An integrator of end-of-line packaging equipment needs a palletizing robot on a floor track, so that one machine can serve several pallet places beside a conveyor. It lifts cartons, sacks and whole layers, sets them down level, and travels to the next pallet. The line runs two shifts in a dry, dusty hall at 5 to 40 °C, behind a fence.

The integrator's own controller cabinet stands outside the fence. It has four servo outputs (26 A, 70 A peak), an EtherCAT port, a reset button and safe space limits. Its leads end in 24 B power and 16 B signal connectors. Any further axis needs its own drive. The gripper needs compressed air, signals, and a vacuum hose hung from a high point that turns with the arm.

This is mid-priced capital equipment: cost matters, but a stopped line costs more. Wear parts must be reachable without dismantling the arm.

| Target | Value |
|---|---|
| Volume | 60 a year |
| Payload, gripper included | 190 kg |
| Reach, turning axis to tool axis | at least 2.7 m |
| Tool face height at 2.0 m radius | 0.5 to 2.2 m |
| Travel along the line | at least 4.0 m, at 1.5 m/s |
| Turning of the arm | ±180°, at least 120°/s |
| Tool face | ISO 9409-1-125-6-M10, always level |
| Floor space of track and its cables, drive cabinets and their leads apart | at most 6.5 x 2.4 m |
| Hose hanging point | at least 4.5 m up; hall clear to 6 m |
| Mass | at most 5,000 kg |
| Supply | 400 V three-phase, 10 kW; air at 6 bar |
| Protection | IP54 |
| Safety | ISO 10218, two-channel stop; a runaway at full speed does no damage |

---

**What has to be moved**

Two cases size the machine: 190 kg held at full reach, and the loaded arm racing along the track. I estimate 2,600 kg on the carriage, so at 1.5 m/s it carries ½ × 2,600 × 1.5² = 2,930 J. The tool only has to turn about a vertical axis and stay level, so four arm axes are enough. A six-axis arm would add two more motors and reducers beyond the elbow, where every kilogram loads the shoulder.

**Four metres of travel in six and a half**

A ball screw loses at this length. A 45 mm screw 5.4 m long whirls below 450 rpm, and with 40 mm lead it would have to turn at 2,250. I take a helical rack, module 5, in five 1 m lengths. The pinion has 24 teeth and a pitch radius of 63.7 mm, so it moves 400 mm a turn. Through 10:1 the motor turns at 2,250 rpm. Its 35 N m give 35 × 10 / 0.0637 = 5.5 kN, or 5.2 after losses. The gearbox's 720 N m limit the peak to 11 kN, which accelerates the carriage at 4.2 m/s².

The carriage is a 40 mm plate, only 880 mm long, on six size 45 guide blocks. The rails are 1,040 mm apart. The shoulder's 8.4 kN m alone become 8 kN at one rail, shared by three blocks. With the arm along the track they put 8.4 / 0.58 = 14.5 kN on the two blocks at each end.

**Straight rails on a welded bed**

The bed is two 200 x 150 x 8 box beams on eight cross members, 5.6 m long. Welding leaves it up to 6 mm out of true, and milling that off would take half of the 12 mm strips under the rails. Instead, separate steel seats are levelled on the weldment, bedded in 1 to 7 mm of epoxy and ground. Rails and racks then lie against dowels. Two draw and two push screws set the pinion's mesh.

**Reach, and a tool that stays level**

The lower arm is 1,450 mm and the forearm 1,240 mm. The controller keeps the elbow between 25° and 161°, so that the forearm's drive never folds flat. At 161° the two links span 2,653 mm. With the shoulder 230 mm ahead of the swivel and the tool 180 mm ahead of the wrist, reach is 3.06 m.

Two chains of rods, joined by a triangle at the elbow, hold the wrist level with no motor. The rear rod has a 2.5 mm thread at one end and a 1.5 mm thread at the other. One turn changes its length by 1 mm, which levels the tool face.

**Both big drives at the shoulder**

A forearm motor at the elbow would ride on the lower arm. I put it opposite the shoulder motor: it turns a 380 mm crank, and a rod drives the forearm's tail. With the arm stretched, the rod's lever shrinks to 380 × sin 19° = 124 mm. Payload and wrist, 280 kg at 1.24 m, ask 3.4 kN m; with the forearm about 4, so the rod carries 32 kN. At the drive's peak of 14.4 kN m it carries 116 kN. The 45 mm pin journals then see 116 kN × 20 mm / 8,950 mm³ = 260 MPa. Tempered 42CrMo4 yields at 550 or more; fatigue at the journals' shoulder has still to be worked out.

The rod runs in the same plane as the lower arm. A straight one would need 70 + 62 = 132 mm between centre lines there, and has 124. So it bows outward.

**Taking weight off the shoulder**

The level lower arm asks an estimated 8.4 kN m, and motor and reducer give 5.5 continuously. A counterweight on the lower arm would add mass to every move; three nested springs add little. They pull with 103 N/mm: 12 kN with the arm upright, 30 kN with it level. At 145 mm lever that is 4.3 kN m, and the shoulder is left with 4.3 at most, a little above the level. The brake holds 72 × 185 = 13.3 kN m. The outer spring reaches about 740 MPa, or 870 with the coil's curvature, so the wire is silicon-chrome, shot peened and preset. The forearm's side has a cast counterweight on the crank.

**Swivel and tool axis**

A hollow reducer and a gear pair give about 150:1, so 140°/s needs 3,490 rpm. Rated torque is 4.4 kN m, peak 11. The tool axis has 70:1 and 550 N m.

Track, swivel, shoulder and crank share one 5.5 kW motor design, within the controller's 26 A. The tool axis has a smaller one of 1.5 kW. All have brakes and absolute encoders.

**What sixty a year allows**

Base, turret, arms, crank, drive rod, front rod, triangle and wrist are sand castings in ductile iron: sixty a year pay for patterns, and hollow sections come without welding. Castings get 1.5° draft and 3 mm of stock on machined faces. The shoulder's 14.4 kN m bend the lower arm, 152 mm deep near the root with 15 mm walls, with about 30 MPa. Track covers and trough are laser-cut and bent sheet, pins and shafts are turned. Reducers, guides, racks, gears, bearings, stators, brakes and encoders are bought.

**Lines that twist, roll and bend**

A cable chain of 290 mm radius brings power, signals and two air hoses from a floor trough to the carriage. Fourteen lines rise through the swivel's centre and twist in a slack bow. Eight of them pass inside the lower arm, round the elbow, and through a loose coil in the forearm. Three of the five air lines to the wrist are plugged spares.

The vacuum hose hangs from a 60.3 mm tube, clamped to the turret without weld or hole. On the bare tube its sling would slip down, so a pipe clamp near the top carries an eye. With that clamp's 0.2 kg, the track's acceleration alone bends the tube with 18 MPa.

**Stopping a runaway**

A switch trips 10 mm past the stroke, and hydraulic buffers meet their posts 10 mm later. A pair takes 4,080 J in 75 mm. The carriage brings 2,930 J, the drive still pushing adds 11 kN × 75 mm = 825 J, and its rotor, about 0.009 kg m² at 236 rad/s, another 250 J.

The track's drive sits in a floor box outside the fence, beside the controller's cabinet, with a two-channel safety relay. A layer of 1.2 x 0.8 m at full reach sweeps 3.06 + 0.72 = 3.78 m from the track's middle. A box at 3 m would stand in its way; this one begins at 4.96 m, which leaves 1.18 m for the fence. Restart needs the controller's reset outside.

**Putting it together, and getting back in**

The bed is levelled on M24 studs and its seats are ground. Then come rails, carriage, track drive and trough. The swivel is built up with base and turret and bolted down by eight M20 screws. The shoulder's reducer goes into its cheek, lower arm and crank are lowered in beside it, and the crank's reducer follows from outside. Balancer, forearm, triangle, wrist and rods follow, then harness and mast. Motors come off singly, those of shoulder and crank with the arm propped, as their brakes go too; the pivots take grease from outside, and the cells of the arm's encoders sit behind their own cover. Pins through reamed holes re-zero swivel, shoulder and crank; a gauge does the tool axis.

**Check against the brief**

The model below still lacks the changes named from here on. Longer buffers, a stronger track gearbox and hard stops hold up its release.

- Volume: the processes suit 60 a year. Cost: not costed.
- Payload: the drives hold it by calculation, 4.3 kN m against 5.5 at the shoulder, about 4 against 5.5 at the crank. Castings and swivel bearing are to be tested.
- Reach: met, 3.06 m. Height range at 2.0 m radius: met; the elbow works between 72° and 91°.
- Travel and speed: met, 4.66 m at 1.5 m/s.
- Turning: met, ±180° at 140°/s. Motors hold rated torque without pause only to 1,500 rpm, so top speeds are for short moves.
- Tool face: met for the flange's pattern. The rods keep it level by their geometry; its sag under load is to be tested.
- Floor space: met, 5.82 x 2.13 m.
- Hose point: met, an eye 5.3 m up that turns with the arm; the tube's top leaves 0.7 m of the hall's 6. The tube rings at about 4 Hz and the hose's weight is not in its stress: to be tested.
- Wear parts: met for motors, brakes, encoder cells and cable chain. Missed for the swivel's reducer, which needs the arm lifted off, and for bearings at elbow, wrist, triangle and shoulder hub, which need it taken apart. There is no cheap cure: may these wait for a planned overhaul? For harness, guide blocks and the other reducers, the way out isn't shown and must be planned.
- Mass: met, estimated 4,200 kg.
- Two shifts at 5 to 40 °C: not shown. The lives of guides, bearings, reducers and balancer springs, and the heat in motors and drive box at 40 °C, have to be worked out.
- Supply: voltage and air met. The track alone peaks at 11 kN × 1.5 m/s = 16.5 kW, so the 10 kW is missed unless it means the average over a cycle: does it? That average has to be calculated, then tested; otherwise the drives' peaks must be cut.
- IP54: to be tested on motors, gear rooms and drive box. Missed by the rack and the hollow links, which are open. Closing them takes bellows and many lids: does the integrator need IP54 there too?
- Safety: the runaway is missed. The buffers take its energy, with 2 % to spare, only while the drive keeps to its torque limit. At the motor's full 92 N m it pushes with 14.4 kN, and the sum of 4,260 J exceeds their 4,080. The gearbox then takes 920 N m, and about 210 more from the slowing rotor, above its 720, and must be a stronger one. A stop from 1.5 m/s in 75 mm also means 15 m/s² on average. With the arm stretched across the track, payload and wrist, 280 kg at about 3 m, then put 12.6 kN m on the swivel, above its peak of 11. The buffers need twice the stroke, 150 mm, and 2,930 + 250 + 14.4 × 150 = 5,340 J a pair, which takes 0.15 of the 0.66 m of spare travel. That halves the swivel's load to 6.3 kN m on average; the arm's own share and the buffers' peak have still to be worked out, and may ask for more stroke. The stop circuit is to be tested.

One trade-off can't stay. The limits of elbow, swivel and tool axis are in software, since the arm's hard stops guard only shoulder and crank. A runaway can pass them, so all three need hard stops with buffers for full speed, still to be worked out: at 140°/s payload and wrist alone bring ½ × 280 × (3 × 2.44)² = 7,500 J to the swivel's. Those of swivel and tool axis must be trailing ones, since a fixed one leaves less than ±180°. Shoulder and crank need buffers too, in place of their 50 x 15 mm pads: at 145°/s the shoulder's rotor brings ½ × 0.009 × 468² = 990 J, and payload and wrist ½ × 280 × (1.45 × 2.53)² = 1,880 J, while the drive pushes on. Room for them between the turret's cheeks has still to be found.

design.py (build123d, millimetres) builds the pieces and their assembly, and ends with product, the parts list, where each made piece names the folder of its shop programs. Its other words: bodies: what moves as one, the first standing still; joins: how the copies of a body hold; joints: a tree, each at 0 in the pose drawn; stops: copies that meet at the end of a range; loops: pins that close a linkage; couples: gears, screws, belts and cables; springs: their two ends; cables: drawn only; order: each copy with the way it comes from, and how far; show: about six seconds of the product at work; stands: false if it is held, hung or bolted down; mounted: what a wall, door or bench holds; beside: lies by the product; yearly: how many are made in a year; spec: the ratings, loads, sizes and flows of such a product; drives: what moves each axis; tools: tool points with their payload; unit: two parts of one bought reducer or screw. Part 1 of 6:

FILE: design.py
"""Four-axis palletizing arm on a floor track (seventh axis).

The track runs along x. A link lies along its own X, with Z along its pivots and toward the near side.
"""

import math
from collections import defaultdict, namedtuple
from contextlib import contextmanager
from functools import cache
from itertools import accumulate, pairwise

from build123d import *


Turned = namedtuple("Turned", "outer inner edge sink", defaults=((), 0.6, 0))  # steps (d, from z, to z) outside and inside; chamfer; countersink on top
Folded = namedtuple("Folded", "t radius path length")  # sheet, inner bend radius, corners (y, z) of its middle plane, length along x
Tube = namedtuple("Tube", "w h wall length")
Bearing = namedtuple("Bearing", "bore outside width")
Key = namedtuple("Key", "w h length sunk")
Spring = namedtuple("Spring", "wire outer coils fitted")
Gear = namedtuple("Gear", "module teeth width helix backlash")
Connector = namedtuple("Connector", "name thread nose body plug length")
Motor = namedtuple("Motor", "size side pilot circle bolt shaft stub key front rear brake_key stator gap flange barrel back brake cap tie end_screw shrink power")
Reducer = namedtuple("Reducer", "flange thick spigot nose back carrier face circle bolt bolts motor_z tip")
Pivot = namedtuple("Pivot", "size bearing cup spread shoulder nose seal spigot length eye circle")

stock = 3  # on the machined faces of castings
draft = 1.5
fit, tight = 0.04, 0.02  # clearance of a pilot, taken off the shaft; interference of a pressed ring or bush
snug = 0.012  # interference of the motors' ball bearings, m5
edge_break, ring_lead = (0.6, 45), (4, 20)  # depth and angle at the mouth of a bore; the long one leads an O-ring in
case_fit = 0.2  # clearance of the large reducers in their milled bores; it lets the two in the cheeks find one line before they are tightened
pitches = {4: 0.7, 5: 0.8, 6: 1, 8: 1.25, 10: 1.5, 12: 1.75, 16: 2, 20: 2.5, 24: 3}
clearance = {4: 4.5, 5: 5.5, 6: 6.6, 8: 9, 10: 11, 12: 13.5, 16: 17.5, 20: 22, 24: 26}
head = {4: 7, 5: 8.5, 6: 10, 8: 13, 10: 16, 12: 18, 16: 24, 20: 30}
counterbore = {4: 8, 5: 10, 6: 11, 8: 15, 10: 18, 12: 20, 16: 26, 20: 33}
tooling_d, tooling_recess = 8, (24, 8)  # holes by which large pieces are held for milling
washer_t = 1.6  # ISO 7089, M6

# Bed
bed_length = 5600
seat_z = 320
# The welded bed is too long to mill. Its seats are levelled on it and bedded in epoxy, 1 to 7 thick as the welds have pulled it, and then ground
strip_t, bedding_t, seat_t, seat_stock, strip_length = 12, 4, 7.5, 0.5, 5590
strip_z = seat_z - seat_t - bedding_t
rail_strip_span, rack_strip_span, rail_seat_span, rack_seat_span = (-580, -420), (440, 640), (496, 556), (577, 632)
datum_d, datum_length = 8, 14  # rails and racks are pushed against rows of dowels
beam, beam_y = Tube(200, 150, 8, bed_length), 500
beam_z = strip_z - strip_t - beam.h / 2
cross, cross_pitch, cross_count = Tube(160, 80, 6, 1400), 730, 8
cross_z = beam_z - beam.h / 2 - cross.h / 2
beam_cap_t, beam_cap_screws = 20, (90, 70)
beam_vent_x, beam_vent_d = -2740, 20
foot_y, stud_pitch, stud_length = 655, 90, 185
stud_sleeve_d, stud_sleeve_h = 40, cross.h + 4  # welded through the cross member, it takes the nuts' clamp
floor_plate, anchor_pitch, anchor_d = (240, 120, 25), 190, 18  # for M16 anchors
end_plate, end_plate_z = (1220, 380, 25), 265  # the carriage passes over it while the buffers give
stop_post_d, stop_post_length = 50, 90
cover_count, cover_width, cover_z, cover_lip, cover_t, cover_gap = 5, 900, 450, 25, 2, 3
cover_pitch = bed_length / cover_count
bearer, bearer_y = Tube(60, 40, 6, bed_length), 250
post = Tube(40, 40, 3, cover_z - cover_t - bearer.h - cross_z - cross.h / 2)
switch_size, switch_z, switch_screws, home_switch_x = (46, 34, 110), 233, 60, 1920
switch_bracket, switch_bracket_pitch, switch_setting, switch_gap = (90, 84, 6), 70, 5, 3  # each switch is set up or down to its gap under the cam
bed_earth_at = (-60, 215)  # x and z

# Guides: size 45 profile rail (DIN 645), M12 at 105 pitch; flanged blocks with holes 80 x 100
rail_y, rail_w, rail_h, rail_pitch, rail_holes, rail_end, rail_seat = 520, 45, 38, 105, 53, 60, 21
block_length, block_w, block_h, block_screws, block_pitch = 139, 120, 60, (80, 100), 290

# Rack drive, on the far side
# Racks and pinion are catalogue parts, hardened and then ground on their flanks; the swivel's pair comes ground from its reducer's maker
helix = 19.528
pinion, felt_gear = Gear(5, 24, 48, helix, 0.2), Gear(5, 17, 40, helix, 0.2)
rack_length, rack_side, rack_count, rack_teeth, rack_start, rack_line = 1000, 49, 5, 60, -2650, 635
rack_screw_y, rack_screw_pitch, rack_screws = 611, 125, 8
rack_pitch = rack_length / rack_teeth
pinion_x, felt_x = rack_start + 285 * rack_pitch, rack_start + 295 * rack_pitch
pinion_bore, pinion_hub, pinion_h, pinion_key, gearbox_ratio = 55, 85, 78, Key(16, 10, 70, 6), 10
gearbox_pilot, gearbox_flange, gearbox_circle, gearbox_top = 150, 250, 224, 115
drive_plate_span, drive_plate_t, drive_screws, drive_screw_y = ((-140, 200), (-300, 135)), 25, (180, 90), 475
setting_bar, setting_gap = (270, 25, 30), 5  # under the drive plate, this far from the carriage's edge
setting_screw_pitch, draw_screw_pitch, push_screw_pitch = 110, 180, 230  # two screws draw the pinion into mesh and two push it out
felt_axle_d, felt_inlet_z = 20, -147
pinion_guard_t, pinion_guard_length, pinion_guard_drop, pinion_guard_reach = 2, 400, 235, 180

# Carriage
carriage_x, carriage_length, carriage_span, carriage_t, carriage_z, seat_depth = 2310, 880, (-780, 590), 40, 501, 1
carriage_window = 380
spacer = (140, 132, carriage_z - carriage_t + seat_depth - seat_z - block_h)
stroke, trip, overrun = (-4640, 20), 10, 20  # past the working stroke: the overtravel switches trip, the buffers meet their posts
travel = (stroke[0] - overrun, stroke[1] + overrun)
# Hydraulic buffers in the four outer spacers. A pair takes 4,080 J with 29 kN each; 2,600 kg at 1.5 m/s bring 2,930 J, and the drive's peak 830 more
buffer_d, buffer_length, buffer_stroke, buffer_rod_d, buffer_head, buffer_ring, buffer_pocket_d = 45, 145, 75, 14, (40, 10), (57, 10), 60
skirt_t, skirt_drop = 3, 230
cam_x, cam_length, cam_screw_pitch = 2130, 200, 120  # it covers an overtravel switch until the buffers are home
switch_xs = (cam_x - cam_length / 2 + stroke[0] - trip, home_switch_x, cam_x + cam_length / 2 + stroke[1] + trip)
guard_x, guard_w, guard_span, guard_h, guard_rim, guard_t = 2220, 360, (-880, -370), 170, 50, 3
guard_post, guard_post_inset = (40, 6, 220), 10  # upright on the left end of its rim; the turret swings over it
pump_at, distributor_at = (2250, -520), (1890, 60)
cable_clamp, cable_clamp_x, cable_clamp_pitch, clamp_lanes = (52, 30, 26), 410, 500, (-15, 15)  # lanes: x of the track motor's two cables

# Cable chain and its trough
trough_y, trough_z, trough_w, trough_h, trough_flange, trough_t = -985, 60, 290, 150, 110, 2
trough_start, trough_short, trough_long, trough_screw_y, trough_screw_x = -2780, 1040, 1500, 122, 22
stand_w, stand_t, stand_span = 100, 6, (-1290, -730)
splice, air_inlet_pitch = (80, 50, 4), 44  # the plates that join the trough's walls
chain_w, chain_h, chain_radius, chain_link, chain_cheek = 200, 70, 290, 91, 14
chain_start, chain_turn, chain_end = -130, 2630, 2570
chain_fan = 116  # from the chain's middle to the centre about which its cables turn onto the carriage
chain_top = trough_z + trough_t + 2 * chain_radius + chain_h
bracket_x, bracket_w, bracket_t = 2550, 120, 6

# Axes of the arm; angles from the level, as it stands
swivel_x, base_z = 2170, carriage_z - seat_depth
shoulder_x, shoulder_h = 230, 990
lower_arm_length, forearm_length, crank_length = 1450, 1240, 380
lower_arm_angle, forearm_angle = 82, -44.5
rear_lever, front_lever = (-245, 130), (328, 278)
wrist_ahead, wrist_drop = 180, 385
lower_arm_swing, forearm_swing = (0, 135), (-120, 15.5)
crank_swing = tuple(angle + 180 for angle in forearm_swing)

# Just past each end of its swing, a dog on lower arm or crank meets a pad on a block at the bottom of the turret's saddle
dog_reach, dog_r, dog_span, dog_angle, dog_overrun = 180, 32, (163, 214), 27, 2  # dog_angle: from the plumb line, as it meets its pad
stop_pad, stop_block_top, stop_block_y, stop_block_core = (50, 15, 14), 135, 158, (44, 214)  # pad: diameter, height, stud; core: diameter, depth under the axis
# Mastering: a pin through two reamed holes finds the swivel along the track, the lower arm upright and the crank level;
# a gauge with two such pins sets the flange by its dowel hole. The encoders are zeroed there
master_d, swivel_master_r, shoulder_master, crank_master = 10, 268, (33.75, 90), (56.25, 180)  # angles of the cheek's hole, and of the link
wrist_master_at = (94, 72)

# Round connectors of the motors; no power plug goes into an encoder's socket
m40_power, m23_power, m17_signal = Connector("Power", 25, 34, 38, 46, 90), Connector("Motor", 20, 20, 24, 27, 74), Connector("Encoder", 16, 15, 19, 21, 56)

# Motors: 180 frame (pilot 114.3, M12 on 200) and 130 frame (pilot 110, M8 on 145)
# A housing is shrunk on its stator at 180 C; a quarter of the interference is left when both run 80 K warm.
large_motor = Motor("Large", 180, 114.3, 200, 12, 35, 79, Key(10, 8, 50, 5), Bearing(40, 90, 23), Bearing(30, 62, 16), Key(8, 7, 22, 4), 140, 90, 20, 215, 24, 45, 95, 6, 12, 0.18, m40_power)
small_motor = Motor("Small", 130, 110, 145, 8, 22, 58, Key(6, 6, 36, 3.5), Bearing(25, 52, 15), Bearing(17, 40, 12), Key(5, 5, 16, 3), 100, 62, 14, 150, 18, 32, 80, 5, 8, 0.13, m23_power)
tie_angle, brake_way_d, encoder_d, encoder_h, encoder_shaft, encoder_screws = 22, 6, 48, 26, 10, 38
wave_t = 1.5  # of the spring washer behind the rear bearing, as fitted
seal_z = -2  # the shaft seal opens toward the gears, and their grease presses it against a shoulder
stator_shoulder = (2.5, 4)  # height and width of the ring in the housing on which the stator stops

# Cycloidal reducers
arm_reducer = Reducer(370, 28, 310, 78, (290, 6), 250, 90, 342, 12, 16, 62.5, 60)
wrist_reducer = Reducer(186, 18, 150, 35, (150, 20), 120, 42, 168, 8, 8, 72, 22)
arm_ratio, wrist_ratio, swivel_ratio = 185, 70, 53
hub_d, hub_pilot, hub_core, hub_face, hub_circle, hub_bolts = 252, 144, 136, 225, 190, 18
hub_bearing, hub_float = Bearing(100, 150, 24), 1.5  # its outer ring is free to slide in the crank, so that only the reducers locate the two links
motor_plate_t, jack_circle, plug_circle = arm_reducer.motor_z - arm_reducer.thick, 330, 236
swivel_carrier, swivel_case, swivel_flange, swivel_bore = 340, 420, 500, 138
swivel_flange_z, swivel_h, swivel_inner_circle, swivel_outer_circle = (62, 90), 130, 280, 468
swivel_drain_at, swivel_drain_z, drain_boss = (0, 150), 165, (28, 256)  # old grease leaves through carrier and deck, whose joint has flange sealant; boss: diameter, reach
centre_gear, swivel_pinion = Gear(3, 96, 28, 0, 0.15), Gear(3, 34, 32, 0, 0.15)
centre_gear_z, centre_gear_bore, centre_gear_circle, swivel_motor_angle = 136, 120, 150, 243
cable_tube_d, cable_tube_bore, cable_tube_circle = 100, 88, 122

# Pivots on pairs of tapered roller bearings (32009, 32013)
# The cages stay clear by the makers' abutment sizes: shoulder is the bore behind a cup, nose the ring at a cone's small end
small_pivot = Pivot("Small", Bearing(45, 75, 20), 15.5, 0, 70, 52, Bearing(56, 70, 8), 40, 130, 112, 94)
large_pivot = Pivot("Large", Bearing(65, 100, 23), 17.5, 16, 91, 72, Bearing(75, 100, 10), 55, 150, 144, 122)
cage_room, cage_bore = 4, 97  # beside a cone's small end; round the large cones' backs
pivot_gap, pivot_land, pivot_spigot, pivot_washer, pivot_screw, lug_t, cover_wall = 4, 16, 25, 16, 20, 57, 6
elbow_seal = Bearing(80, 100, 10)
shim_t = 0.5  # picked from 0.1 to 1 for each measured pair of bearings, to preload it by 0.03
# The drive rod carries 32 kN with the arm stretched, and 116 at the crank's peak: 260 MPa in its solid pins, 170 in its bow
drive_pin_d, drive_pin_flange, drive_pin_circle, drive_lug_d, drive_lug_t = 60, (102, 8), 80, 112, 58

# Base
base_foot, base_waist, base_bolts, base_dowel = (600, 700, 42), (260, 45), ((262, 225), (185, 310)), (265, 315)
base_barrel, base_rim, base_room, base_deck = 460, 500, 410, (150, 185)
connector_box, connector_wall, connector_screws = ((310, 420), 280, 300), 16, (250, 120)
duct = (220, 135)
master_ear = (70, 40, 12, 246, 268)  # on the connector box, under the turret's table
box_stubs, box_stub_y = ((335, 34, 20), (388, 44, 70)), 105  # x, diameter and height of the bosses on the connector box

# Turret; heights from the underside of its table. Views: outlines (x, z) and (y, z)
table_z = base_deck[1] + swivel_flange_z[1]
turret_axis = (shoulder_x, shoulder_h - table_z)
table_d, table_flange, table_wall, table_deck, swivel_pad = 560, 37, 500, (81, 105), 130
ring_d, ring_span, ring_seat, ring_bore_depth, saddle_d = 410, (235, 345), 315, 40, 500
turret_wall, turret_corner = 16, 58
ring_flat = (130, 80)  # on which it stands while its table is milled
pedestal_views = [(65, 10), (195, 10), (345, 480), (390, 760), (65, 760)], [(-90, 10), (90, 10), (212, 170), (298, 330), (334, 480), (334, 760), (-334, 760), (-334, 480), (-298, 330), (-212, 170)]
tower_views = (
    [(-255, 10), (-85, 10), (-85, 150), (-150, 335), (-300, 780), (-420, 780), (-463, 520), (-445, 335), (-385, 165)],
    [(-44, 10), (80, 10), (215, 180), (280, 320), (292, 450), (292, 780), (-44, 780)],
)
tower_rib, tower_ribs = (20, 6), [((-385, 570), (-215, 190)), ((-335, 458), (-384, 372))]  # width and height; ends (x, z) on its near face
side_wall_views = [(-90, 30), (70, 30), (140, 250), (160, 450), (60, 735), (-300, 735), (-330, 450), (-290, 250)], [(186, 30), (222, 30), (246, 250), (289, 500), (289, 735), (259, 735), (259, 520), (212, 250)]
rear_lug_y = 375
# The mast is a plain tube, with no weld, bend or hole, in two clamps (DIN 3015-2, group 6) on posts
# It rings at 4 Hz. The track's 4.2 m/s2 bend it with 18 MPa, ringing and swivel with 78 at most; such tube bears 120 for good.
mast_d, mast_wall, mast_length, mast_lean, mast_y = 60.3, 2, 4200, 2, 520
mast_foot, mast_clamp_zs = (-125, 335), (45, 355)  # x and z; along the mast
mast_clamp, mast_clamp_pitch, mast_plate, mast_post_flats, mast_pad_y, mast_pad = (115, 45, 89), 90, (120, 45, 10), 41, 300, (54, 42)  # pad: diameter, depth
hanger_drop, hanger_h, hanger_eye = 50, 25, (62, 14)  # the hose's clamp: below the tube's top; height; reach and diameter of its eye

# Balancer
balancer_x, balancer_y, balancer_crank, cradle_gap, cradle_ear = -360, 125, 150, 264, 40
balancer_d, balancer_wall, balancer_span = 219, 7, (-128, 325)
# Three nested springs, 103 N/mm together: 12 kN with the lower arm upright, 30 kN and 4.3 kN m with it level, at 870 MPa.
# Silicon-chrome wire, shot peened and preset, for the 350 MPa by which a reach to a pallet's low layers swings them.
outer_spring, middle_spring, inner_spring, spring_preload = Spring(22, 197, 7, 395), Spring(16, 146, 9.75, 387), Spring(11, 108, 14, 379), 120
collar_t, collar_w, trunnion_bush, rod_d, rod_end_reach, rod_end_w = 60, 260, Bearing(40, 44, 15), 36, 90, 48

# Links. Rows: along the link, from Y, to Y, from Z, to Z, fullness
lower_arm_rows = [(0, -84, 84, -150, 126, 6, 0), (160, -82, 82, -150, 128, 6, 0), (330, -76, 76, -140, 128, 6, 0), (750, -70, 70, -122, 120, 6, 0), (960, -66, 66, -102, 102, 6, 0), (1130, -64, 64, -78, 78, 6, 0), (1450, -62, 62, -74, 74, 6, 0)]
lower_arm_wall, root_d, root_face, elbow_d, elbow_half = 15, 180, 135, 170, 80
hatch_xs, hatch, hatch_z = (480, 720), (170, 96), 131
forearm_rows = [
    (-150, 25, 105, -108, 108, 4), (-60, -45, 142, -128, 128, 5), (60, -70, 152, -131, 131, 5), (200, -72, 146, -129, 129, 5), (300, -68, 134, -120, 120, 5), (380, -62, 114, -94, 96, 5),
    (620, -74, 92, -76, 88, 5), (820, -66, 78, -46, 124, 5), (980, -56, 74, 20, 172, 5), (1125, -56, 64, 123, 190, 5), (1240, -56, 56, 129, 181, 5),
]
tail_rows = [(-380, -42, 42, 142, 190, 5), (-270, -52, 66, 138, 188, 5), (-150, -62, 98, 102, 152, 5), (-30, -60, 112, 91, 124, 5)]
forearm_band = [(312, -76, 138, -124, 124, 5), (326, -79, 140, -125, 125, 5), (340, -74, 132, -116, 117, 5)]
forearm_pad, forearm_pad_at = (100, 80, 14, 118, 134), (165, 5)
lower_arm_band = [(872, -70, 70, -113, 112, 6, 0), (884, -74, 74, -117, 116, 6, 0), (896, -69, 69, -111, 110, 6, 0)]
forearm_wall, fork_span, fork_d, hood_r, trunnion_flange, trunnion_circle = 10, (86, 136), 184, 122, (140, 16), 112
crank_span, crank_hub_z, drive_lug_z = (145, 195), 140, 136
paddle_at, paddle, paddle_bolts = (665, -40), (200, 230), (140, 170)
weight_outline = [(548, -250), (612, -335), (855, -315), (790, 150), (560, 255), (505, 195)]
weight_levels, weight_wall = ((crank_span[1], 0.95), (290, 1), (540, 0.84)), 42  # Z and scale of its sections
shield_outline = [(60, 40), (85, -60), (-40, -225), (-205, -70), (-270, 150), (-270, 240), (-120, 170)]  # a raised shield over the edge of its outer face
shield_at, shield_turn, shield_tilt, shield_t, shield_r, shield_depth = (790, 0, 540), 8, 35, 6, (60, 10), 160
drive_rod_outline = [(-22, -36), (290, -222), (1180, -222), (1476, -34), (1428, 46), (1135, -98), (335, -98), (22, 44)]
front_rod_outline = [(0, -44), (160, -37), (1080, -37), (1240, -44), (1240, 44), (1080, 37), (160, 37), (0, 44)]
front_rod_t, drive_rod_t, rod_edge, rod_sweep, hose_clip = 44, 54, 13, 220, (200, 44, 5)
front_rod_flute = (140, 15, 12)  # along its near face: from each eye, half width, depth
# The rear rod levels the tool flange. Its lower thread is coarse and its upper one fine, so that a turn of the bar changes its length by 1; each end has two lock nuts.
rod_pitches, rod_stud_length, rod_nut_h, rod_play, rod_thread, tommy_d = (2.5, 1.5), 90, 10, 10, 44, 10
triangle_span, triangle_hole, front_lug_y = (165, 200), (175, 165), 236
triangle_rim, triangle_field = 24, 9  # a rim of this width runs round the sunken field of its near face
wrist_lug_z, wrist_walls, wrist_pot_d = 120, (85, 115), 210
tool_flange_d, tool_flange_t, tool_circle, tool_pilot, tool_inner_circle = 160, 28, 125, 80, 100  # ISO 9409-1-125-6-M10

# Harness: power and signal of swivel, crank, shoulder and flange, and for the gripper five air lines and a cable
# All are rated for a twist of 360 degrees a metre each way; the swivel gives them 270.
air_d, air_count = 10, 5
# A 26 A motor with its brake takes 4 x 4 mm2 and a pair; the arm's trunk has 6 mm2 for those three motors, and 1.5 for the flange's and the brakes
power_d, trunk_d, signal_trunk_d = 16, 30, 14
harness_ds = (power_d,) * 3 + (10, 8, 8, 8, 8) + (air_d,) * air_count + (8,)
grommet_d, grommet_t, harness_bracket_h, harness_bracket_t = 80, 20, 60, 4
# The lines to the wrist are gripped where they leave the forearm, and again at the wrist's pivot; between the elbow and the first they lie in a loose coil, which takes the 260 that the elbow draws
wrist_window, window_rim, coil_r, coil_turns, coil_span = (44, 72, 18), 9, 20, 3, (260, 860)
bond_pad_d = 22  # of the pads for the earth wires across shoulder and wrist

# Drive box: a case that is welded tight at every seam; its right side is screwed on over a gasket
box_at, box_size, box_foot, box_t, box_plate_t, box_side_t, box_rim = (-70, -5190), (200, 250, 600), 50, 2, 5, 3, 24
# The braking resistor hangs outside, behind the box. A stop from 1.5 m/s returns 2,930 J, with 16.5 kW at first; one every 3.25 s makes 900 W.
# Its 27 ohm take 20.8 kW at the drive's 750 V, and 1,200 W without pause. Inside, 170 W are left, which warm the fan's air by 10 K.
resistor_size, resistor_z, resistor_studs = (150, 380, 100), 50, (120, 356)
vent_size, vent_pitch, vent_count, vent_z = (28, 26), (36, 34), (3, 8), 440
backup_board_size, board_t, board_inset, standoff = (110, 70), 1.6, 5, 10


# ---------------------------------------------------------------- places and patterns

HERE, OVER = Location(), Rot(180, 0, 0)
FAR, NEAR, RIGHT, LEFT = Rot(-90, 0, 0), Rot(90, 0, 0), Rot(0, 90, 0), Rot(0, -90, 0)  # turn z to +y, -y, +x, -x
FACING = RIGHT * Rot(0, 0, 90)  # z to +x, y up
BOTH_ENDS = (HERE, Rot(0, 0, 180))
UP = (Align.CENTER, Align.CENTER, Align.MIN)
MIDDLE = [(0, 0)]


def polar(r, angle, about=(0, 0)):
    return about[0] + r * math.cos(math.radians(angle)), about[1] + r * math.sin(math.radians(angle))


def ring(d, count, start=0, about=(0, 0)):
    return [polar(d / 2, start + k * 360 / count, about) for k in range(count)]


def row(pitch, count):
    return [(k - (count - 1) / 2) * pitch for k in range(count)]


def grid(dx, dy, nx=2, ny=2, about=(0, 0)):
    return [(about[0] + x, about[1] + y) for x in row(dx, nx) for y in row(dy, ny)]


def shifted(points, x, y=0):
    return [(px + x, py + y) for px, py in points]


def way(frame, local=(0, 0, 1)):
    """A direction of a frame, seen from outside it."""
    return [round(v, 6) + 0.0 for v in (frame * Pos(*local)).position - frame.position]


def spot(frame, x=0, y=0, z=0):
    return [round(v, 4) + 0.0 for v in (frame * Pos(x, y, z)).position]


def pitch_radius(gear):
    return gear.module * gear.teeth / 2 / math.cos(math.radians(gear.helix))


# ---------------------------------------------------------------- holes and machined faces

Drilled = namedtuple("Drilled", "at along d depth kind pitch")
Faced = namedtuple("Faced", "frame size inner spigot", defaults=(0, 0))  # size: a diameter or (x, y); inner: hole or spigot in it; spigot: its height
Bored = namedtuple("Bored", "frame d depth cored lead", defaults=(edge_break,))


def holes(points, z, d, depth, kind="through", frame=HERE, pitch=None):
    """Holes that go down from z. kind: through, ream, flat (a counterbore), sink, thread (through) or blind (a thread of that depth)."""
    return [Drilled(spot(frame, x, y, z), way(frame, (0, 0, -1)), d, depth, kind, pitch or pitches.get(d)) for x, y in points]


def sunk_holes(points, z, m, depth, frame=HERE, sunk=None):
    """Clearance holes with counterbores for socket screws."""
    return holes(points, z, clearance[m], depth, "through", frame) + holes(points, z, counterbore[m], sunk or m + 1, "flat", frame)


def countersunk_holes(points, z, m, depth, frame=HERE):
    """Clearance holes for screws to ISO 10642."""
    return holes(points, z, clearance[m], depth, "through", frame) + holes(points, z, 2.24 * m, 0.62 * m, "sink", frame)


def tooling(points, z0, z1, frame=HERE, recess=False):
    """Holes for the screws that hold a piece on the table; a recess keeps their heads under a face that is milled."""
    return holes(points, z1, tooling_d, z1 - z0, "tooling", frame) + (holes(points, z1, *tooling_recess, "recess", frame) if recess else [])


def tap_drill(hole):
    """Diameter and full depth of the hole under a thread."""
    return round(hole.d - hole.pitch - 0.01, 1), hole.depth + 2 * hole.pitch


def drill_point(d):
    return d / 2 / math.tan(math.radians(59))


def drill(table):
    """Takes a table of holes out of the part that is being built."""
    cutters = defaultdict(list)
    for hole in table:
        plane = Plane(hole.at, z_dir=hole.along)
        if hole.kind == "sink":
            cutters["sink"].append(Solid.make_cone(hole.d / 2, hole.d / 2 - hole.depth, hole.depth, plane))
            continue
        cutters[hole.kind].append(Solid.make_cylinder(hole.d / 2, hole.depth, plane))
        if hole.kind == "blind":
            core, deep = tap_drill(hole)
            cutters["core"].append(Solid.make_cylinder(core / 2, deep, plane))
            cutters["point"].append(Solid.make_cone(core / 2, 0, drill_point(core), plane.offset(deep)))
        if hole.kind == "recess":
            cutters["point"].append(Solid.make_cone(hole.d / 2, 0, drill_point(hole.d), plane.offset(hole.depth)))
    for group in cutters.values():
        add(group, mode=Mode.SUBTRACT)


def machine(table):
    """Takes the stock off the faces and out of the bores of the part that is being built."""
    for cut in table:
        plane = Plane(cut.frame)
        if isinstance(cut, Bored):
            chips = Solid.make_cylinder(cut.d / 2, cut.depth + 0.5, plane.offset(-cut.depth))
            deep, angle = cut.lead
            chips = chips.fuse(Solid.make_cone(cut.d / 2, cut.d / 2 + (deep + 0.5) * math.tan(math.radians(angle)), deep + 0.5, plane.offset(-deep)))
        elif isinstance(cut.size, tuple):
            chips = Solid.extrude(rounded_face(*cut.size, 10, plane), plane.z_dir * (stock + 1))
        else:
            chips = Solid.make_cylinder(cut.size / 2, max(cut.spigot, stock) + 1, plane)
            chips = chips.cut(Solid.make_cylinder(cut.inner / 2, cut.spigot + 2, plane)) if cut.spigot else chips
        add(chips, mode=Mode.SUBTRACT)


# ---------------------------------------------------------------- sketches and simple bodies


def contour(steps, edge, side=1):
    """Points (d, z) along the steps of a turned piece, with a chamfer at each outside corner; side is -1 in a bore."""
    points = []
    for k, (d, z0, z1) in enumerate(steps):
        for z, other, inward in ((z0, k - 1, 1), (z1, k + 1, -1)):
            drop = side * (d - steps[other][0]) / 2 if 0 <= other < len(steps) else math.inf
            c = min(edge, drop) if d and drop > 0 else 0
            points += [(d - 2 * side * c, z), (d, z + inward * c)][::inward] if c else [(d, z)]
    return [p for p, before in zip(points, [None, *points]) if before is None or math.dist(p, before) > 1e-6]


def lathe_sketch(points):
    with BuildSketch(Plane.XZ) as half:
        Polygon(*[(d / 2, z) for d, z in points], align=None)
    return half.sketch


def bore_contour(shape):
    inner = shape.inner or [(0, shape.outer[0][1], shape.outer[-1][2])]
    points, (d, _, top) = contour(inner, shape.edge, -1), inner[-1]
    return points[:-2] + [(d, top - (shape.sink - d) / 2), (shape.sink, top)] if shape.sink else points


def half_section(shape):
    return lathe_sketch(contour(shape.outer, shape.edge) + bore_contour(shape)[::-1])


def turned_piece(shape, table=()):
    with BuildPart() as piece:
        revolve(half_section(shape), Axis.Z)
        drill(table)
    return piece.part


def sleeve(bore, outside, z0, z1, edge=0.6):
    return Turned([(outside, z0, z1)], [(bore, z0, z1)], edge)


def rounded_face(w, h, r, plane=Plane.XY):
    face = Face.make_rect(w, h)
    return plane * face.fillet_2d(r, face.vertices())


def slab(w, h, r, z0, z1, at=(0, 0), frame=HERE):
    plane = Plane(frame * Pos(*at, z0))
    return Solid.extrude(rounded_face(w, h, r, plane), plane.z_dir * (z1 - z0))


def rod(d, z0, z1, at=(0, 0), frame=HERE):
    return Solid.make_cylinder(d / 2, abs(z1 - z0), Plane(frame * Pos(*at, min(z0, z1))))


def boss(d, z0, z1, parting, at=(0, 0)):
    """A round boss that is widest at the parting."""
    lean = math.tan(math.radians(draft))
    up, down = (Solid.make_cone(d / 2, d / 2 - abs(z - parting) * lean, abs(z - parting), Plane((*at, parting), x_dir=(0, 1, 0), z_dir=(0, 0, z - parting))) for z in (z1, z0))
    return up.fuse(down)


def belt_outline(circles, less=0.0):
    """The outline of a belt round circles (x, y, r), given anticlockwise."""
    runs = []
    for (x0, y0, r0), (x1, y1, r1) in pairwise([*circles, circles[0]]):
        normal = math.degrees(math.atan2(y1 - y0, x1 - x0) - math.acos((r0 - r1) / math.dist((x0, y0), (x1, y1))))
        runs.append((normal, polar(r0 - less, normal, (x0, y0)), polar(r1 - less, normal, (x1, y1))))
    edges = []
    for (x, y, r), before, after in zip(circles, [runs[-1], *runs], runs):
        middle = before[0] + (after[0] - before[0]) % 360 / 2
        edges += [Edge.make_three_point_arc(before[2], polar(r - less, middle, (x, y)), after[1]), Edge.make_line(after[1], after[2])]
    return Wire(edges)


def web(circles, z0, z1, frame=HERE):
    """A cast plate round circles, with draft from its middle plane and broken edges."""
    lean, edge, middle = (z1 - z0) / 2 * math.tan(math.radians(draft)), 4, (z0 + z1) / 2
    levels = ((z0, lean + edge), (z0 + edge, lean), (middle, 0), (z1 - edge, lean), (z1, lean + edge))
    return Solid.make_loft([frame * Pos(0, 0, z) * belt_outline(circles, less) for z, less in levels], ruled=True)


def tube_piece(tube, table=()):
    """A length of box section along x."""
    with BuildPart() as piece:
        with BuildSketch(Plane.YZ):
            RectangleRounded(tube.w, tube.h, 2 * tube.wall)
            RectangleRounded(tube.w - 2 * tube.wall, tube.h - 2 * tube.wall, tube.wall, mode=Mode.SUBTRACT)
        extrude(amount=tube.length / 2, both=True)
        drill(table)
    return piece.part


def plate_piece(w, h, t, r, table=()):
    with BuildPart() as piece:
        with BuildSketch():
            RectangleRounded(w, h, r)
        extrude(amount=t)
        drill(table)
    return piece.part


def folded_section(sheet):
    """The section of a bent sheet: one thickness, radius inside and radius plus thickness outside."""
    path = [Vector(*p) for p in sheet.path]
    normals = [Vector(a.Y - b.Y, b.X - a.X).normalized() for a, b in pairwise(path)]
    mitres = [normals[0], *((a + b) / (1 + a.dot(b)) for a, b in pairwise(normals)), normals[-1]]
    sides = {side: [p + m * (side * sheet.t / 2) for p, m in zip(path, mitres)] for side in (1, -1)}
    face = Face(Wire.make_polygon(sides[-1] + sides[1][::-1]))
    for k, (a, b) in enumerate(pairwise(normals), 1):
        inside = 1 if a.cross(b).Z > 0 else -1
        for side, radius in ((-inside, sheet.radius + sheet.t), (inside, sheet.radius)):
            face = face.fillet_2d(radius, [face.vertices().sort_by_distance(sides[side][k])[0]])
    return Plane.YZ * face


def folded_piece(sheet, table=()):
    with BuildPart() as piece:
        extrude(folded_section(sheet), amount=sheet.length / 2, both=True)
        drill(table)
    return piece.part


def toothed_blank(gear):
    """Involute teeth, 20 degrees, from z = 0 up; half way up, a tooth points along x."""
    r, slant = pitch_radius(gear), math.radians(gear.helix)
    pressure = math.atan(math.tan(math.radians(20)) / math.cos(slant))
    base, root, tip = r * math.cos(pressure), r - 1.25 * gear.module, r + gear.module
    involute = lambda a: math.tan(a) - a
    half = lambda at: math.degrees(math.pi / 2 / gear.teeth - gear.backlash / 2 / r + involute(pressure) - involute(math.acos(min(base / at, 1))))
    foot = max(base, root + 0.38 * gear.module)  # where the root's fillet meets the flank
    radii = [foot + (tip - foot) * (k / 5) ** 1.5 for k in range(6)]
    mid, toe = (half(foot) + math.degrees(share * gear.module / root) for share in (0.125, 0.35))
    twist = math.degrees(gear.width * math.tan(slant) / r)
    edges = []
    for k in range(gear.teeth):
        a, step = k * 360 / gear.teeth - twist / 2, 360 / gear.teeth
        rising, falling = [Vector(polar(at, a - half(at))) for at in radii], [Vector(polar(at, a + half(at))) for at in radii[::-1]]
        edges += [Edge.make_spline(rising), Edge.make_three_point_arc(rising[-1], polar(tip, a), falling[0]), Edge.make_spline(falling)]
        edges += [Edge.make_three_point_arc(polar(foot, a + side * half(foot)), polar(root + 0.11 * gear.module, a + side * mid), polar(root, a + side * toe)) for side in (-1, 1)]
        edges.append(Edge.make_three_point_arc(polar(root, a + toe), polar(root, a + step / 2), polar(root, a + step - toe)))
    face = Face(Wire(edges))
    return Solid.extrude_linear_with_rotation(face, (0, 0, 0), (0, 0, gear.width), twist) if twist else Solid.extrude(face, (0, 0, gear.width))


def gear_body(gear, shape):
    """The teeth, cut from a turned blank whose first step is their tip circle."""
    (tip, z0, z1), *hub = shape.outer
    outside = contour(shape.outer, shape.edge)
    outside[1:3] = [(tip + 4, z0 + shape.edge + 2), (tip + 4, z1 - shape.edge - 2)]
    with BuildPart() as body:
        add([toothed_blank(gear), *(rod(d + 10, *span) for d, *span in hub)])
        revolve(lathe_sketch(outside + bore_contour(shape)[::-1]), Axis.Z, mode=Mode.INTERSECT)
    return body.part


def keyway_depth(d, key):
    """From the axis to the floor of a hub's keyway (DIN 6885)."""
    return d / 2 + key.h - key.sunk + 0.3


def hub_keyway(d, key, z0, z1):
    return Solid.make_box(keyway_depth(d, key), key.w, z1 - z0, Plane((0, -key.w / 2, z0)))


def key_frame(d, key, z):
    """On the floor of a shaft's keyway, which looks along x."""
    return Pos(d / 2 - key.sunk, 0, z) * RIGHT


def key_body(key):
    with BuildPart() as piece:
        with BuildSketch():
            SlotOverall(key.length, key.w)
        extrude(amount=key.h)
    return piece.part


# ---------------------------------------------------------------- lofted bodies of the castings


def loft_section(x, y0, y1, z0, z1, n, mid):
    """An outline across X, widest at height mid, from where both halves lean in by the draft. n: 2 an ellipse, 6 nearly square."""
    y, fullness, edges = (y0 + y1) / 2, 4 * 2 ** (-1 / n) - 2.75, []
    for k, (side, z) in enumerate(((y1, z1), (y0, z1), (y0, z0), (y1, z0))):
        lean = math.copysign(abs(z - mid) * math.tan(math.radians(draft)), side - y)
        flank, corner, crown = Vector(x, side, mid), Vector(x, side - lean, z), Vector(x, y, z)
        edges.append(Edge.make_bezier(*[flank, flank + (corner - flank) * fullness, corner, crown + (corner - crown) * fullness, crown][:: (-1) ** k]))
    return Wire(edges)


def even(rows, count):
    """Rows at even steps, on curves that pass through the given ones without overshoot."""
    steps = [math.hypot(b[0] - a[0], max(abs(v - u) for u, v in zip(a[1:5], b[1:5]))) for a, b in pairwise(rows)]
    rates = [[(v - u) / h for u, v in zip(a, b)] for (a, b), h in zip(pairwise(rows), steps)]
    slopes = [rates[0], *([2 * p * q / (p + q) if p * q > 0 else 0 for p, q in zip(a, b)] for a, b in pairwise(rates)), rates[-1]]
    out = []
    for i in range(count):
        s, k = i * sum(steps) / (count - 1), 0
        while k < len(steps) - 1 and s > steps[k]:
            s, k = s - steps[k], k + 1
        t, h = s / steps[k], steps[k]
        out.append([(1 + 2 * t) * (1 - t) ** 2 * a + t * (1 - t) ** 2 * h * p + t * t * (3 - 2 * t) * b + t * t * (t - 1) * h * q for a, b, p, q in zip(rows[k], rows[k + 1], slopes[k], slopes[k + 1])])
    return out


def lofted(rows, at=Plane.XY, count=22):
    """A smooth solid along X through rows."""
    return Solid.make_loft([at * loft_section(*r) for r in even([(*r, (r[3] + r[4]) / 2)[:7] for r in rows], count)])


def core(rows, wall, radius, span):
    """The room inside a lofted solid, over that span of X."""
    rows, sections = even(rows, 44), []
    for before, (x, *sides), after in zip(rows, rows[1:], rows[2:]):
        if span[0] <= x <= span[1]:
            y0, y1, z0, z1 = (sides[i] + (-1) ** i * wall * math.hypot(1, (after[i + 1] - before[i + 1]) / (after[0] - before[0])) for i in range(4))
            plane = Plane((x, (y0 + y1) / 2, (z0 + z1) / 2), x_dir=(0, 1, 0), z_dir=(1, 0, 0))
            sections.append(rounded_face(y1 - y0, z1 - z0, min(radius, (y1 - y0) / 2 - 2, (z1 - z0) / 2 - 2), plane).outer_wire())
    return Solid.make_loft(sections, ruled=True)


def two_views(views, less=0):
    """What outlines (x, z) and (y, z) have in common."""
    with BuildPart() as body:
        for plane, outline, mode in zip((Plane.XZ, Plane.YZ), views, (Mode.ADD, Mode.INTERSECT)):
            with BuildSketch(plane):
                Polygon(*outline, align=None)
                if less:
                    offset(amount=-less, kind=Kind.INTERSECTION)
            extrude(amount=600, both=True, mode=mode)
    return body.part


def cushion(views, corner, wall=0):
    """A body from two views with every edge rounded; with a wall, the room inside it."""
    with BuildPart() as body:
        add(two_views(views, corner))
        offset(amount=corner - wall)
    return body.part


def finished(casting, cuts, table):
    with BuildPart() as piece:
        add(casting)
        machine(cuts)
        drill(table)
    return piece.part


# ---------------------------------------------------------------- standard parts


def cap_screw(m, length):  # ISO 4762
    with BuildPart() as screw:
        revolve(half_section(Turned([(m, -length, 0), (head[m], 0, m)], (), 0.1 * m)), Axis.Z)
        with BuildSketch(Plane.XY.offset(m)):
            RegularPolygon(0.42 * m, 6, major_radius=False)
        extrude(amount=-0.55 * m, mode=Mode.SUBTRACT)
    return screw.part


def button_screw(m, length):  # ISO 7380
    with BuildPart() as screw:
        revolve(lathe_sketch([(0, -length), (m - 1, -length), (m, 0.5 - length), (m, 0), (1.75 * m, 0), (1.75 * m, 0.1 * m), (1.4 * m, 0.37 * m), (0.85 * m, 0.55 * m), (0, 0.55 * m)]), Axis.Z)
        with BuildSketch(Plane.XY.offset(0.55 * m)):
            RegularPolygon(0.32 * m, 6, major_radius=False)
        extrude(amount=-0.35 * m, mode=Mode.SUBTRACT)
    return screw.part


def sunk_screw(m, length):  # ISO 10642
    with BuildPart() as screw:
        revolve(lathe_sketch([(0, -length), (m - 1.6, -length), (m, 0.8 - length), (m, -0.62 * m), (2.24 * m, 0), (0, 0)]), Axis.Z)
        with BuildSketch():
            RegularPolygon(0.31 * m, 6, major_radius=False)
        extrude(amount=-0.35 * m, mode=Mode.SUBTRACT)
    return screw.part


def stud(m, length):
    return turned_piece(Turned([(m, -length, 0)]))


def dowel(d, length):  # ISO 2338
    return turned_piece(Turned([(d, 0, length)]))


def nut(m, flats, high):  # ISO 4032, ISO 4035
    with BuildPart() as piece:
        with BuildSketch():
            RegularPolygon(flats / 2, 6, major_radius=False)
            Circle(m / 2, mode=Mode.SUBTRACT)
        extrude(amount=high)
        revolve(half_section(Turned([(flats * 1.18, 0, high)], (), min(0.09 * flats, high / 4))), Axis.Z, mode=Mode.INTERSECT)
    return piece.part


def plain_ring(bore, outside, high, edge=0.3):
    return turned_piece(sleeve(bore, outside, 0, high, edge))


def o_ring(bore, cord):
    with BuildPart() as seal:
        Torus((bore + cord) / 2, cord / 2)
    return seal.part


def lip_seal(size):  # DIN 3760; the lip lies toward z = 0
    d, outside, w = size
    with BuildPart() as seal:
        revolve(lathe_sketch([(outside - 1, 0), (outside, 0.5), (outside, w), (d + 3, w), (d, 2.5), (d, 1.5), (d + 4, 1), (d + 6, w - 2), (outside - 4, w - 2), (outside - 4, 0)]), Axis.Z)
    return seal.part


def race(b, inner, cup=0):
    """A ring of a bearing; the inner one is drawn with its balls or rollers. cup: the width of a tapered bearing's outer ring, whose back is at z = 0."""
    d, outside, w = b
    deep, c = outside - d, 0.8
    rib, shoulder = d + 0.3 * deep, outside - 0.3 * deep
    if cup:
        small, large = d + 0.6 * deep, d + 0.89 * deep  # the ends of the cup's raceway
        rollers = [(small + (large - small) * 1.5 / cup - 0.02, 1.5), (large - 0.02, cup), (large - 0.02, w - 2)]
        points = [(d + 2 * c, 0), (rib, 0), (rib, 1.5), *rollers, (rib + 3, w - 2), (rib + 3, w), (d + 2 * c, w), (d, w - c), (d, c)] if inner else [(outside - 2 * c, 0), (outside, c), (outside, cup - 0.3), (outside - 0.6, cup), (large, cup), (small, 0)]
    else:
        balls = [(shoulder - 0.1, 0.25 * w), (shoulder + 0.12 * deep, 0.4 * w), (shoulder + 0.12 * deep, 0.6 * w), (shoulder - 0.1, 0.75 * w)]
        points = [(d + 2 * c, 0), (rib, 0), (rib, 0.25 * w), *balls, (rib, 0.75 * w), (rib, w), (d + 2 * c, w), (d, w - c), (d, c)] if inner else [(outside - 2 * c, 0), (outside, c), (outside, w - c), (outside - 2 * c, w), (shoulder, w), *[(x + 0.1, z) for x, z in balls[::-1]], (shoulder, 0)]
    with BuildPart() as piece:
        revolve(lathe_sketch(points), Axis.Z)
    return piece.part


def block_piece(w, h, t, r, table=(), extras=()):
    """A bought unit with a plain case."""
    with BuildPart() as unit:
        add([slab(w, h, r, 0, t), *extras])
        drill(table)
    return unit.part


# ---------------------------------------------------------------- bed

cross_xs = row(cross_pitch, cross_count)
stud_points = [p for y in (-foot_y, foot_y) for p in grid(stud_pitch, 0, 2, 1, (0, y))]
rail_xs = row(rail_pitch, rail_holes)
rack_screw_xs = [rack_length / 2 + x for x in row(rack_screw_pitch, rack_screws)]
panel_points = grid(cover_pitch / 2 - 22, 2 * bearer_y, 3, 2)
cover_xs = row(cover_pitch, cover_count)
cross_holes = holes([(y, x) for x, y in stud_points], cross.h / 2, stud_sleeve_d, cross.h)
switch_seats = [Pos(x, -beam.w / 2, switch_z - beam_z) * NEAR for x in switch_xs]
switch_points, switch_slots = grid(0, switch_screws, 1, 2), grid(switch_bracket_pitch, 0, 2, 1)
switch_bracket_holes = holes(switch_points, switch_bracket[2], 5, switch_bracket[2], "thread")
bed_earth_seat = Pos(bed_earth_at[0], -beam.w / 2, bed_earth_at[1] - beam_z) * NEAR
near_beam_holes = (
    [h for seat in switch_seats for h in holes(switch_slots, 0, 6, beam.wall, "thread", seat)] + holes(MIDDLE, 0, 6, beam.wall, "thread", bed_earth_seat)
    + holes([(beam_vent_x, 0)], beam.w / 2, beam_vent_d, beam.wall, frame=NEAR)
)
bearer_holes = holes([(x + dx, 0) for x in cover_xs for dx, y in panel_points if y > 0], bearer.h / 2, 6, bearer.wall, "thread")
rail_points = [(x, rail_y) for x in rail_xs]
rack_points = [(rack_start + k * rack_length + x, rack_screw_y) for k in range(rack_count) for x in rack_screw_xs]
rail_datum_points = grid(5 * rail_pitch, 0, 11, 1, (0, rail_y + (rail_w + datum_d) / 2))
rack_datum_points = grid(rack_length / 2, 0, 2 * rack_count, 1, (rack_start + rack_count * rack_length / 2, rack_line + pinion.module - rack_side - datum_d / 2))
# The screws pass through seat and bedding, into threads that are cut in line through strip and beam
rail_seat_holes = holes(rail_points, 0, clearance[12], seat_t) + holes(rail_datum_points, 0, datum_d, seat_t, "ream")
rack_seat_holes = holes(rack_points, 0, clearance[12], seat_t) + holes(rack_datum_points, 0, datum_d, seat_t, "ream")
rail_strip_holes = holes(shifted(rail_points, 0, -2 * rail_y), 0, 12, strip_t, "thread")
rack_strip_holes = holes(rail_points + rack_points, 0, 12, strip_t, "thread")
near_beam_rail_holes = holes([(x, beam_y - rail_y) for x in rail_xs], beam.h / 2, 12, beam.wall, "thread")
far_beam_rail_holes = holes(shifted(rail_points, 0, -beam_y), beam.h / 2, 12, beam.wall, "thread")
beam_cap = (beam.w - 2 * beam.wall - 0.1, beam.h - 2 * beam.wall - 0.1, beam_cap_t)
beam_cap_points = grid(*beam_cap_screws)
beam_cap_holes = holes(beam_cap_points, beam_cap_t, 16, beam_cap_t, "thread")
floor_plate_holes = holes(grid(stud_pitch, 0, 2, 1), floor_plate[2], 24, floor_plate[2], "thread")
anchor_holes = holes(grid(anchor_pitch, 60), floor_plate[2], anchor_d, floor_plate[2])
end_screw_points = [(side * beam_y + x, beam_z - end_plate_z + y) for side in (-1, 1) for x, y in beam_cap_points]
stop_post_points = grid(2 * rail_y, 0, 2, 1, (0, seat_z + block_h + spacer[2] / 2 - end_plate_z))
stop_post_holes = holes(MIDDLE, 0, 12, 26, "blind", OVER)
end_plate_holes = holes(end_screw_points, end_plate[2], clearance[16], end_plate[2]) + holes(stop_post_points, end_plate[2], clearance[12], end_plate[2])
cover_half, cover_mid = (cover_width - cover_t) / 2, -cover_t / 2
cover_sheet = Folded(cover_t, 3, [(-cover_half, -cover_lip), (-cover_half, cover_mid), (cover_half, cover_mid), (cover_half, -cover_lip)], cover_pitch - cover_gap)
cover_panel_holes = holes(panel_points, 0, 7, cover_t)


def make_cross_member():
    return tube_piece(cross, cross_holes)


def make_stud_sleeve():
    with BuildPart() as tube:
        with BuildSketch():
            Circle(stud_sleeve_d / 2)
            Circle(clearance[24] / 2, mode=Mode.SUBTRACT)
        extrude(amount=stud_sleeve_h / 2, both=True)
    return tube.part


def make_near_beam():
    return tube_piece(beam, near_beam_holes + near_beam_rail_holes)


def make_far_beam():
    return tube_piece(beam, far_beam_rail_holes)


def make_beam_cap():
    return plate_piece(*beam_cap, beam.wall, beam_cap_holes)


def make_post():
    return tube_piece(post)


def make_bearer():
    return tube_piece(bearer, bearer_holes)


def strip(y0, y1, t, table):
    with BuildPart() as flat:
        with Locations((0, (y0 + y1) / 2, -t)):
            Box(strip_length, y1 - y0, t, align=UP)
        drill(table)
    return flat.part


def make_rail_strip():
    return strip(*rail_strip_span, strip_t, rail_strip_holes)


def make_rack_strip():
    return strip(*rack_strip_span, strip_t, rack_strip_holes)


def make_rail_seat():
    return strip(*rail_seat_span, seat_t, rail_seat_holes)


def make_rack_seat():
    return strip(*rack_seat_span, seat_t, rack_seat_holes)


def bedding(span, points):
    return strip(*span, bedding_t, holes(points, 0, clearance[12], bedding_t))


def make_floor_plate():
    return plate_piece(*floor_plate, 12, floor_plate_holes + anchor_holes)


def make_end_plate():
    return plate_piece(*end_plate, 15, end_plate_holes)


def make_cover_panel():
    return folded_piece(cover_sheet, cover_panel_holes)


def rail_sketch(play=0):
    w = rail_w / 2 + play
    side = [(w, 0), (w, 12), (w - 6, 17), (w - 6, 23), (w, 28), (w, rail_h - 4), (w - 4, rail_h + play)]
    with BuildSketch(Plane.YZ) as profile:
        Polygon(*side, *[(-y, z) for y, z in side[::-1]], align=None)
    return profile.sketch


def guide_rail():
    with BuildPart() as rail:
        extrude(rail_sketch(), amount=rail_xs[-1] + rail_end, both=True)
        drill(sunk_holes([(x, 0) for x in rail_xs], rail_h, 12, rail_h, sunk=rail_h - rail_seat))
    return rail.part


runner_holes = holes(grid(*block_screws), block_h, 12, 18, "thread")


def runner_block():
    with BuildPart() as block:
        add([slab(block_length - 38, block_w, 3, block_h - 18, block_h), slab(block_length - 38, 86, 3, 9.5, block_h - 18), slab(block_length, 83, 4, 10, block_h - 2)])
        extrude(rail_sketch(0.04), amount=block_length, both=True, mode=Mode.SUBTRACT)
        drill(runner_holes)
    return block.part


rack_back = pinion.module - rack_side
rack_holes = sunk_holes([(x, rack_screw_y - rack_line) for x in rack_screw_xs], rack_side / 2, 12, rack_side)


def helical_rack():
    m, slant = pinion.module, math.radians(helix)
    flank, shift = math.tan(math.radians(20)) / math.cos(slant), (rack_side / 2 + 1) * math.tan(slant)
    with BuildPart() as rack:
        with Locations((0, rack_back, 0)):
            Box(rack_length, rack_side, rack_side, align=(Align.MIN, Align.MIN, Align.CENTER))
        with BuildSketch(Plane.XY.offset(-rack_side / 2 - 1), mode=Mode.PRIVATE) as gap:
            Polygon(*[(side * (rack_pitch / 4 + y * flank) - shift, y) for side, y in ((-1, -1.25 * m), (1, -1.25 * m), (1, m + 0.5), (-1, m + 0.5))], align=None)
        cutter = Solid.extrude(gap.sketch.face(), (2 * shift, 0, rack_side + 2))
        add([Pos(k * rack_pitch, 0, 0) * cutter for k in range(-1, rack_teeth + 2)], mode=Mode.SUBTRACT)
        drill(rack_holes)
    return rack.part


def make_stop_post():
    with BuildPart() as stop:
        Cylinder(stop_post_d / 2, stop_post_length, align=UP)
        drill(stop_post_holes)
    return stop.part


def limit_switch():
    w, deep, high = switch_size
    return block_piece(w, high, deep, 5, sunk_holes(switch_points, deep, 5, deep, sunk=deep - 15))


def make_switch_bracket():
    with BuildPart() as bracket:
        with BuildSketch():
            RectangleRounded(*switch_bracket[:2], 6)
            with Locations(switch_slots):
                SlotCenterToCenter(2 * switch_setting, clearance[6], rotation=90, mode=Mode.SUBTRACT)
        extrude(amount=switch_bracket[2])
        drill(switch_bracket_holes)
    return bracket.part

# ---------------------------------------------------------------- trough and cable chain

trough_joints = list(accumulate([trough_start, trough_short, trough_long, trough_long, trough_long]))
stand_xs = [trough_joints[0] + 2 * trough_screw_x, *trough_joints[1:-1], trough_joints[-1] - 2 * trough_screw_x]
chain_anchor = [(stand_xs[2] + trough_screw_x, y) for y in (-15, 15)]
stand_half, stand_top = trough_w / 2 + 25, trough_z - stand_t / 2
stand_sheet = Folded(stand_t, 8, [(stand_span[0] - trough_y, stand_t / 2), (-stand_half, stand_t / 2), (-stand_half, stand_top), (stand_half, stand_top), (stand_half, stand_t / 2), (stand_span[1] - trough_y, stand_t / 2)], stand_w)
stand_anchors = holes([(x, y) for x in (-25, 25) for y in (stand_span[0] - trough_y + 30, stand_span[1] - trough_y - 30)], stand_t, 14, stand_t)
air_inlet_seats = [Pos(x, stand_half + stand_t / 2, trough_z / 2) * FAR for x in row(air_inlet_pitch, 2)]
stand_holes = (
    holes(grid(2 * trough_screw_x, 2 * trough_screw_y), trough_z, 6, stand_t, "thread") + holes([(trough_screw_x, y) for _, y in chain_anchor], trough_z, 6, stand_t, "thread")
    + [h for seat in air_inlet_seats for h in holes(MIDDLE, 0, 16, stand_t, "thread", seat, 1.5)]
)
trough_wall = Pos(0, trough_w / 2, trough_h / 2) * FAR
splice_points = grid(2 * trough_screw_x, 0, 2, 1)
splice_holes = holes(splice_points, splice[2], 8, splice[2], "thread")


def trough_sheet(length):
    wall = (trough_w - trough_t) / 2
    return Folded(trough_t, 3, [(trough_w / 2 - trough_flange, trough_t / 2), (wall, trough_t / 2), (wall, trough_h)], length - 1)


def trough_holes(length):
    ends = grid(length - 2 * trough_screw_x, 0, 2, 1)
    return holes(shifted(ends, 0, trough_screw_y), trough_t, 7, trough_t) + holes(ends, 0, clearance[8], trough_t, frame=trough_wall)


def make_trough_splice():
    return plate_piece(*splice, 6, splice_holes)


def make_long_trough_side():
    return folded_piece(trough_sheet(trough_long), trough_holes(trough_long))


def make_short_trough_side():
    return folded_piece(trough_sheet(trough_short), trough_holes(trough_short))


def make_trough_stand():
    return folded_piece(stand_sheet, stand_holes + stand_anchors)


chain_low, chain_high = trough_z + trough_t + chain_h / 2, chain_top - chain_h / 2
chain_shelf = chain_top - chain_h
chain_screws = grid(0, 130, 1, 2, (bracket_x - 30, 0))


def along_chain(s):
    """The place that lies s from the chain's fixed end: x along it, z across it."""
    run, arc = chain_turn - chain_start, math.pi * chain_radius
    turn = math.degrees(min(max(s - run, 0), arc) / chain_radius)
    x, z = polar(chain_radius, turn - 90, (chain_turn, chain_low + chain_radius))
    return Pos(x + min(s - run, 0) - max(s - run - arc, 0), 0, z) * NEAR * Rot(0, 0, turn)


def chain_links(start, end, width, play=0):
    """Cheeks and crossbars of the links between two places along the chain."""
    cheeks, bars = [], []
    for s in range(start, end, chain_link):
        a, b = (along_chain(at).position for at in (s, min(s + chain_link, end)))
        frame = Location(Plane((a + b) / 2, x_dir=b - a, z_dir=(0, -1, 0)))
        with BuildSketch() as cheek:
            SlotCenterToCenter((b - a).length, chain_h - play)
            Circle(7, mode=Mode.SUBTRACT)
        inset = 2 * (s // chain_link % 2)
        cheeks += [frame * Solid.extrude(Pos(0, 0, side * (width / 2 - inset)) * cheek.face(), (0, 0, -side * (chain_cheek - 3))) for side in (1, -1)]
        bars += [frame * Solid.make_box(30, 6, width - 8, Plane((-15, y - 3, 4 - width / 2))) for y in row(chain_h - 12, 2)]
    return cheeks, bars


# The chain is one bought unit: the run that lies in the trough, and the bend that travels with the carriage
chain_run_length = chain_turn - chain_start
chain_length = round(chain_run_length + math.pi * chain_radius + chain_turn - chain_end)


def chain_run():
    floor, width = trough_z + trough_t, chain_w - 2 * chain_cheek
    cheeks, bars = chain_links(0, chain_run_length // chain_link * chain_link, width)
    with BuildPart() as chain:
        add(cheeks + bars)
        add([slab(130, width - 6, 6, floor, floor + 6, (chain_start - 45, 0)), slab(36, 60, 6, trough_z, floor + 1, (chain_anchor[0][0], 0))])
        drill(holes(chain_anchor, floor + 6, clearance[6], 8))
    return chain.part


def chain_bend():
    cheeks, bars = chain_links(chain_run_length // chain_link * chain_link, chain_length, chain_w, 1)
    with BuildPart() as chain:
        add(cheeks + [bar for bar in bars if bar.bounding_box().min.Z > chain_low + chain_h / 2 + 1])
        add(slab(100, chain_w - 6, 6, chain_shelf, chain_shelf + 6, (bracket_x, 0)))
        drill(holes(chain_screws, chain_shelf + 6, clearance[6], 6))
    return chain.part


# ---------------------------------------------------------------- carriage; its plate has the floor's y, and z = 0 at its top

block_points = grid(block_pitch, 2 * rail_y, 3, 2)
spacer_points = [p for at in block_points for p in grid(*block_screws, about=at)]
base_at = (swivel_x - carriage_x, 0)
pinion_y, felt_y = rack_line + pitch_radius(pinion), rack_line + pitch_radius(felt_gear)
drive_points = grid(*drive_screws, about=(pinion_x - carriage_x, drive_screw_y))
guard_points = grid(guard_w - guard_rim, 280, about=(0, -180))
bracket_points = grid(70, 45, about=(0, carriage_span[0] + 50))
cam_points = grid(cam_screw_pitch, 0, 2, 1, (0, -735))
skirt_face = Pos(0, carriage_span[0], -carriage_t / 2) * NEAR
skirt_points = grid(200, 0, 5, 1)
setting_edge = Pos(pinion_x - carriage_x, carriage_span[1], -setting_bar[2] / 2) * FAR
draw_points, push_points = grid(draw_screw_pitch, 0, 2, 1), grid(push_screw_pitch, 0, 2, 1)
pump_points, distributor_points = grid(130, 0, 2, 1), grid(0, 56, 1, 2)
cable_clamp_points = grid(0, cable_clamp_pitch, 1, 2, (cable_clamp_x, 0))
carriage_tooling = grid(700, 800, about=(60, 0))[2:] + grid(0, 1060, 1, 2, (-380, -130))


base_bolt_points = [p for x, y in base_bolts for p in grid(2 * x, 2 * y)]
base_dowel_points = [base_dowel, (-base_dowel[0], -base_dowel[1])]
carriage_cuts = [Faced(Pos(base_at[0] - 10, 0, -seat_depth), (base_foot[0] + 26, base_foot[1] + 6))] + [Faced(Pos(0, y, seat_depth - carriage_t) * OVER, (carriage_length + 40, spacer[1] + 6)) for y in (-rail_y, rail_y)]
carriage_holes = (
    sunk_holes(spacer_points, 0, 12, carriage_t)
    + holes(shifted(base_bolt_points, *base_at), 0, 20, carriage_t, "thread") + holes(shifted(base_dowel_points, *base_at), 0, 12, carriage_t, "ream")
    + holes(drive_points, 0, 16, carriage_t, "thread") + holes(draw_points, 0, 10, 26, "blind", setting_edge)
    + holes(shifted(guard_points, guard_x - carriage_x, guard_span[1]) + shifted(pump_points, pump_at[0] - carriage_x, pump_at[1]), 0, 8, 16, "blind")
    + holes(shifted(distributor_points, distributor_at[0] - carriage_x, distributor_at[1]) + cable_clamp_points, 0, 6, 14, "blind")
    + holes(shifted(bracket_points, bracket_x - carriage_x), 0, 10, 18, "blind")
    + holes([(x + cam_x - carriage_x, -y) for x, y in cam_points], carriage_t, 8, 16, "blind", OVER)
    + holes(skirt_points, 0, 6, 14, "blind", skirt_face)
    + tooling(carriage_tooling, -carriage_t, 0)
)


def carriage_sketch():
    with BuildSketch() as outline:
        with Locations((0, sum(carriage_span) / 2)):
            RectangleRounded(carriage_length, carriage_span[1] - carriage_span[0], 6)
        with Locations(base_at):
            Circle(carriage_window / 2, mode=Mode.SUBTRACT)
    return outline.sketch


def make_carriage_plate():
    with BuildPart() as plate:
        extrude(carriage_sketch(), amount=-carriage_t)
        machine(carriage_cuts)
        drill(carriage_holes)
    return plate.part


spacer_holes = holes(grid(*block_screws), spacer[2], clearance[12], spacer[2])


def make_spacer():
    with BuildPart() as block:
        Box(*spacer, align=UP)
        drill(spacer_holes)
    return block.part


# A buffer spacer has z along its buffer, and y up
buffer_pocket_depth = buffer_head[1] + buffer_stroke + 2 + buffer_ring[1]
buffer_seat = spacer[0] / 2 - buffer_pocket_depth
buffer_spacer_shape = Turned([(2 * spacer[1], -spacer[0] / 2, spacer[0] / 2)], [(buffer_d + 0.5, -spacer[0] / 2, buffer_seat), (buffer_pocket_d, buffer_seat, spacer[0] / 2)])
buffer_spacer_holes = holes(grid(*block_screws[::-1]), spacer[2] / 2, clearance[12], spacer[2], frame=FAR)
buffer_ring_thread = holes(MIDDLE, buffer_ring[1], buffer_d, buffer_ring[1], "thread", pitch=1.5)
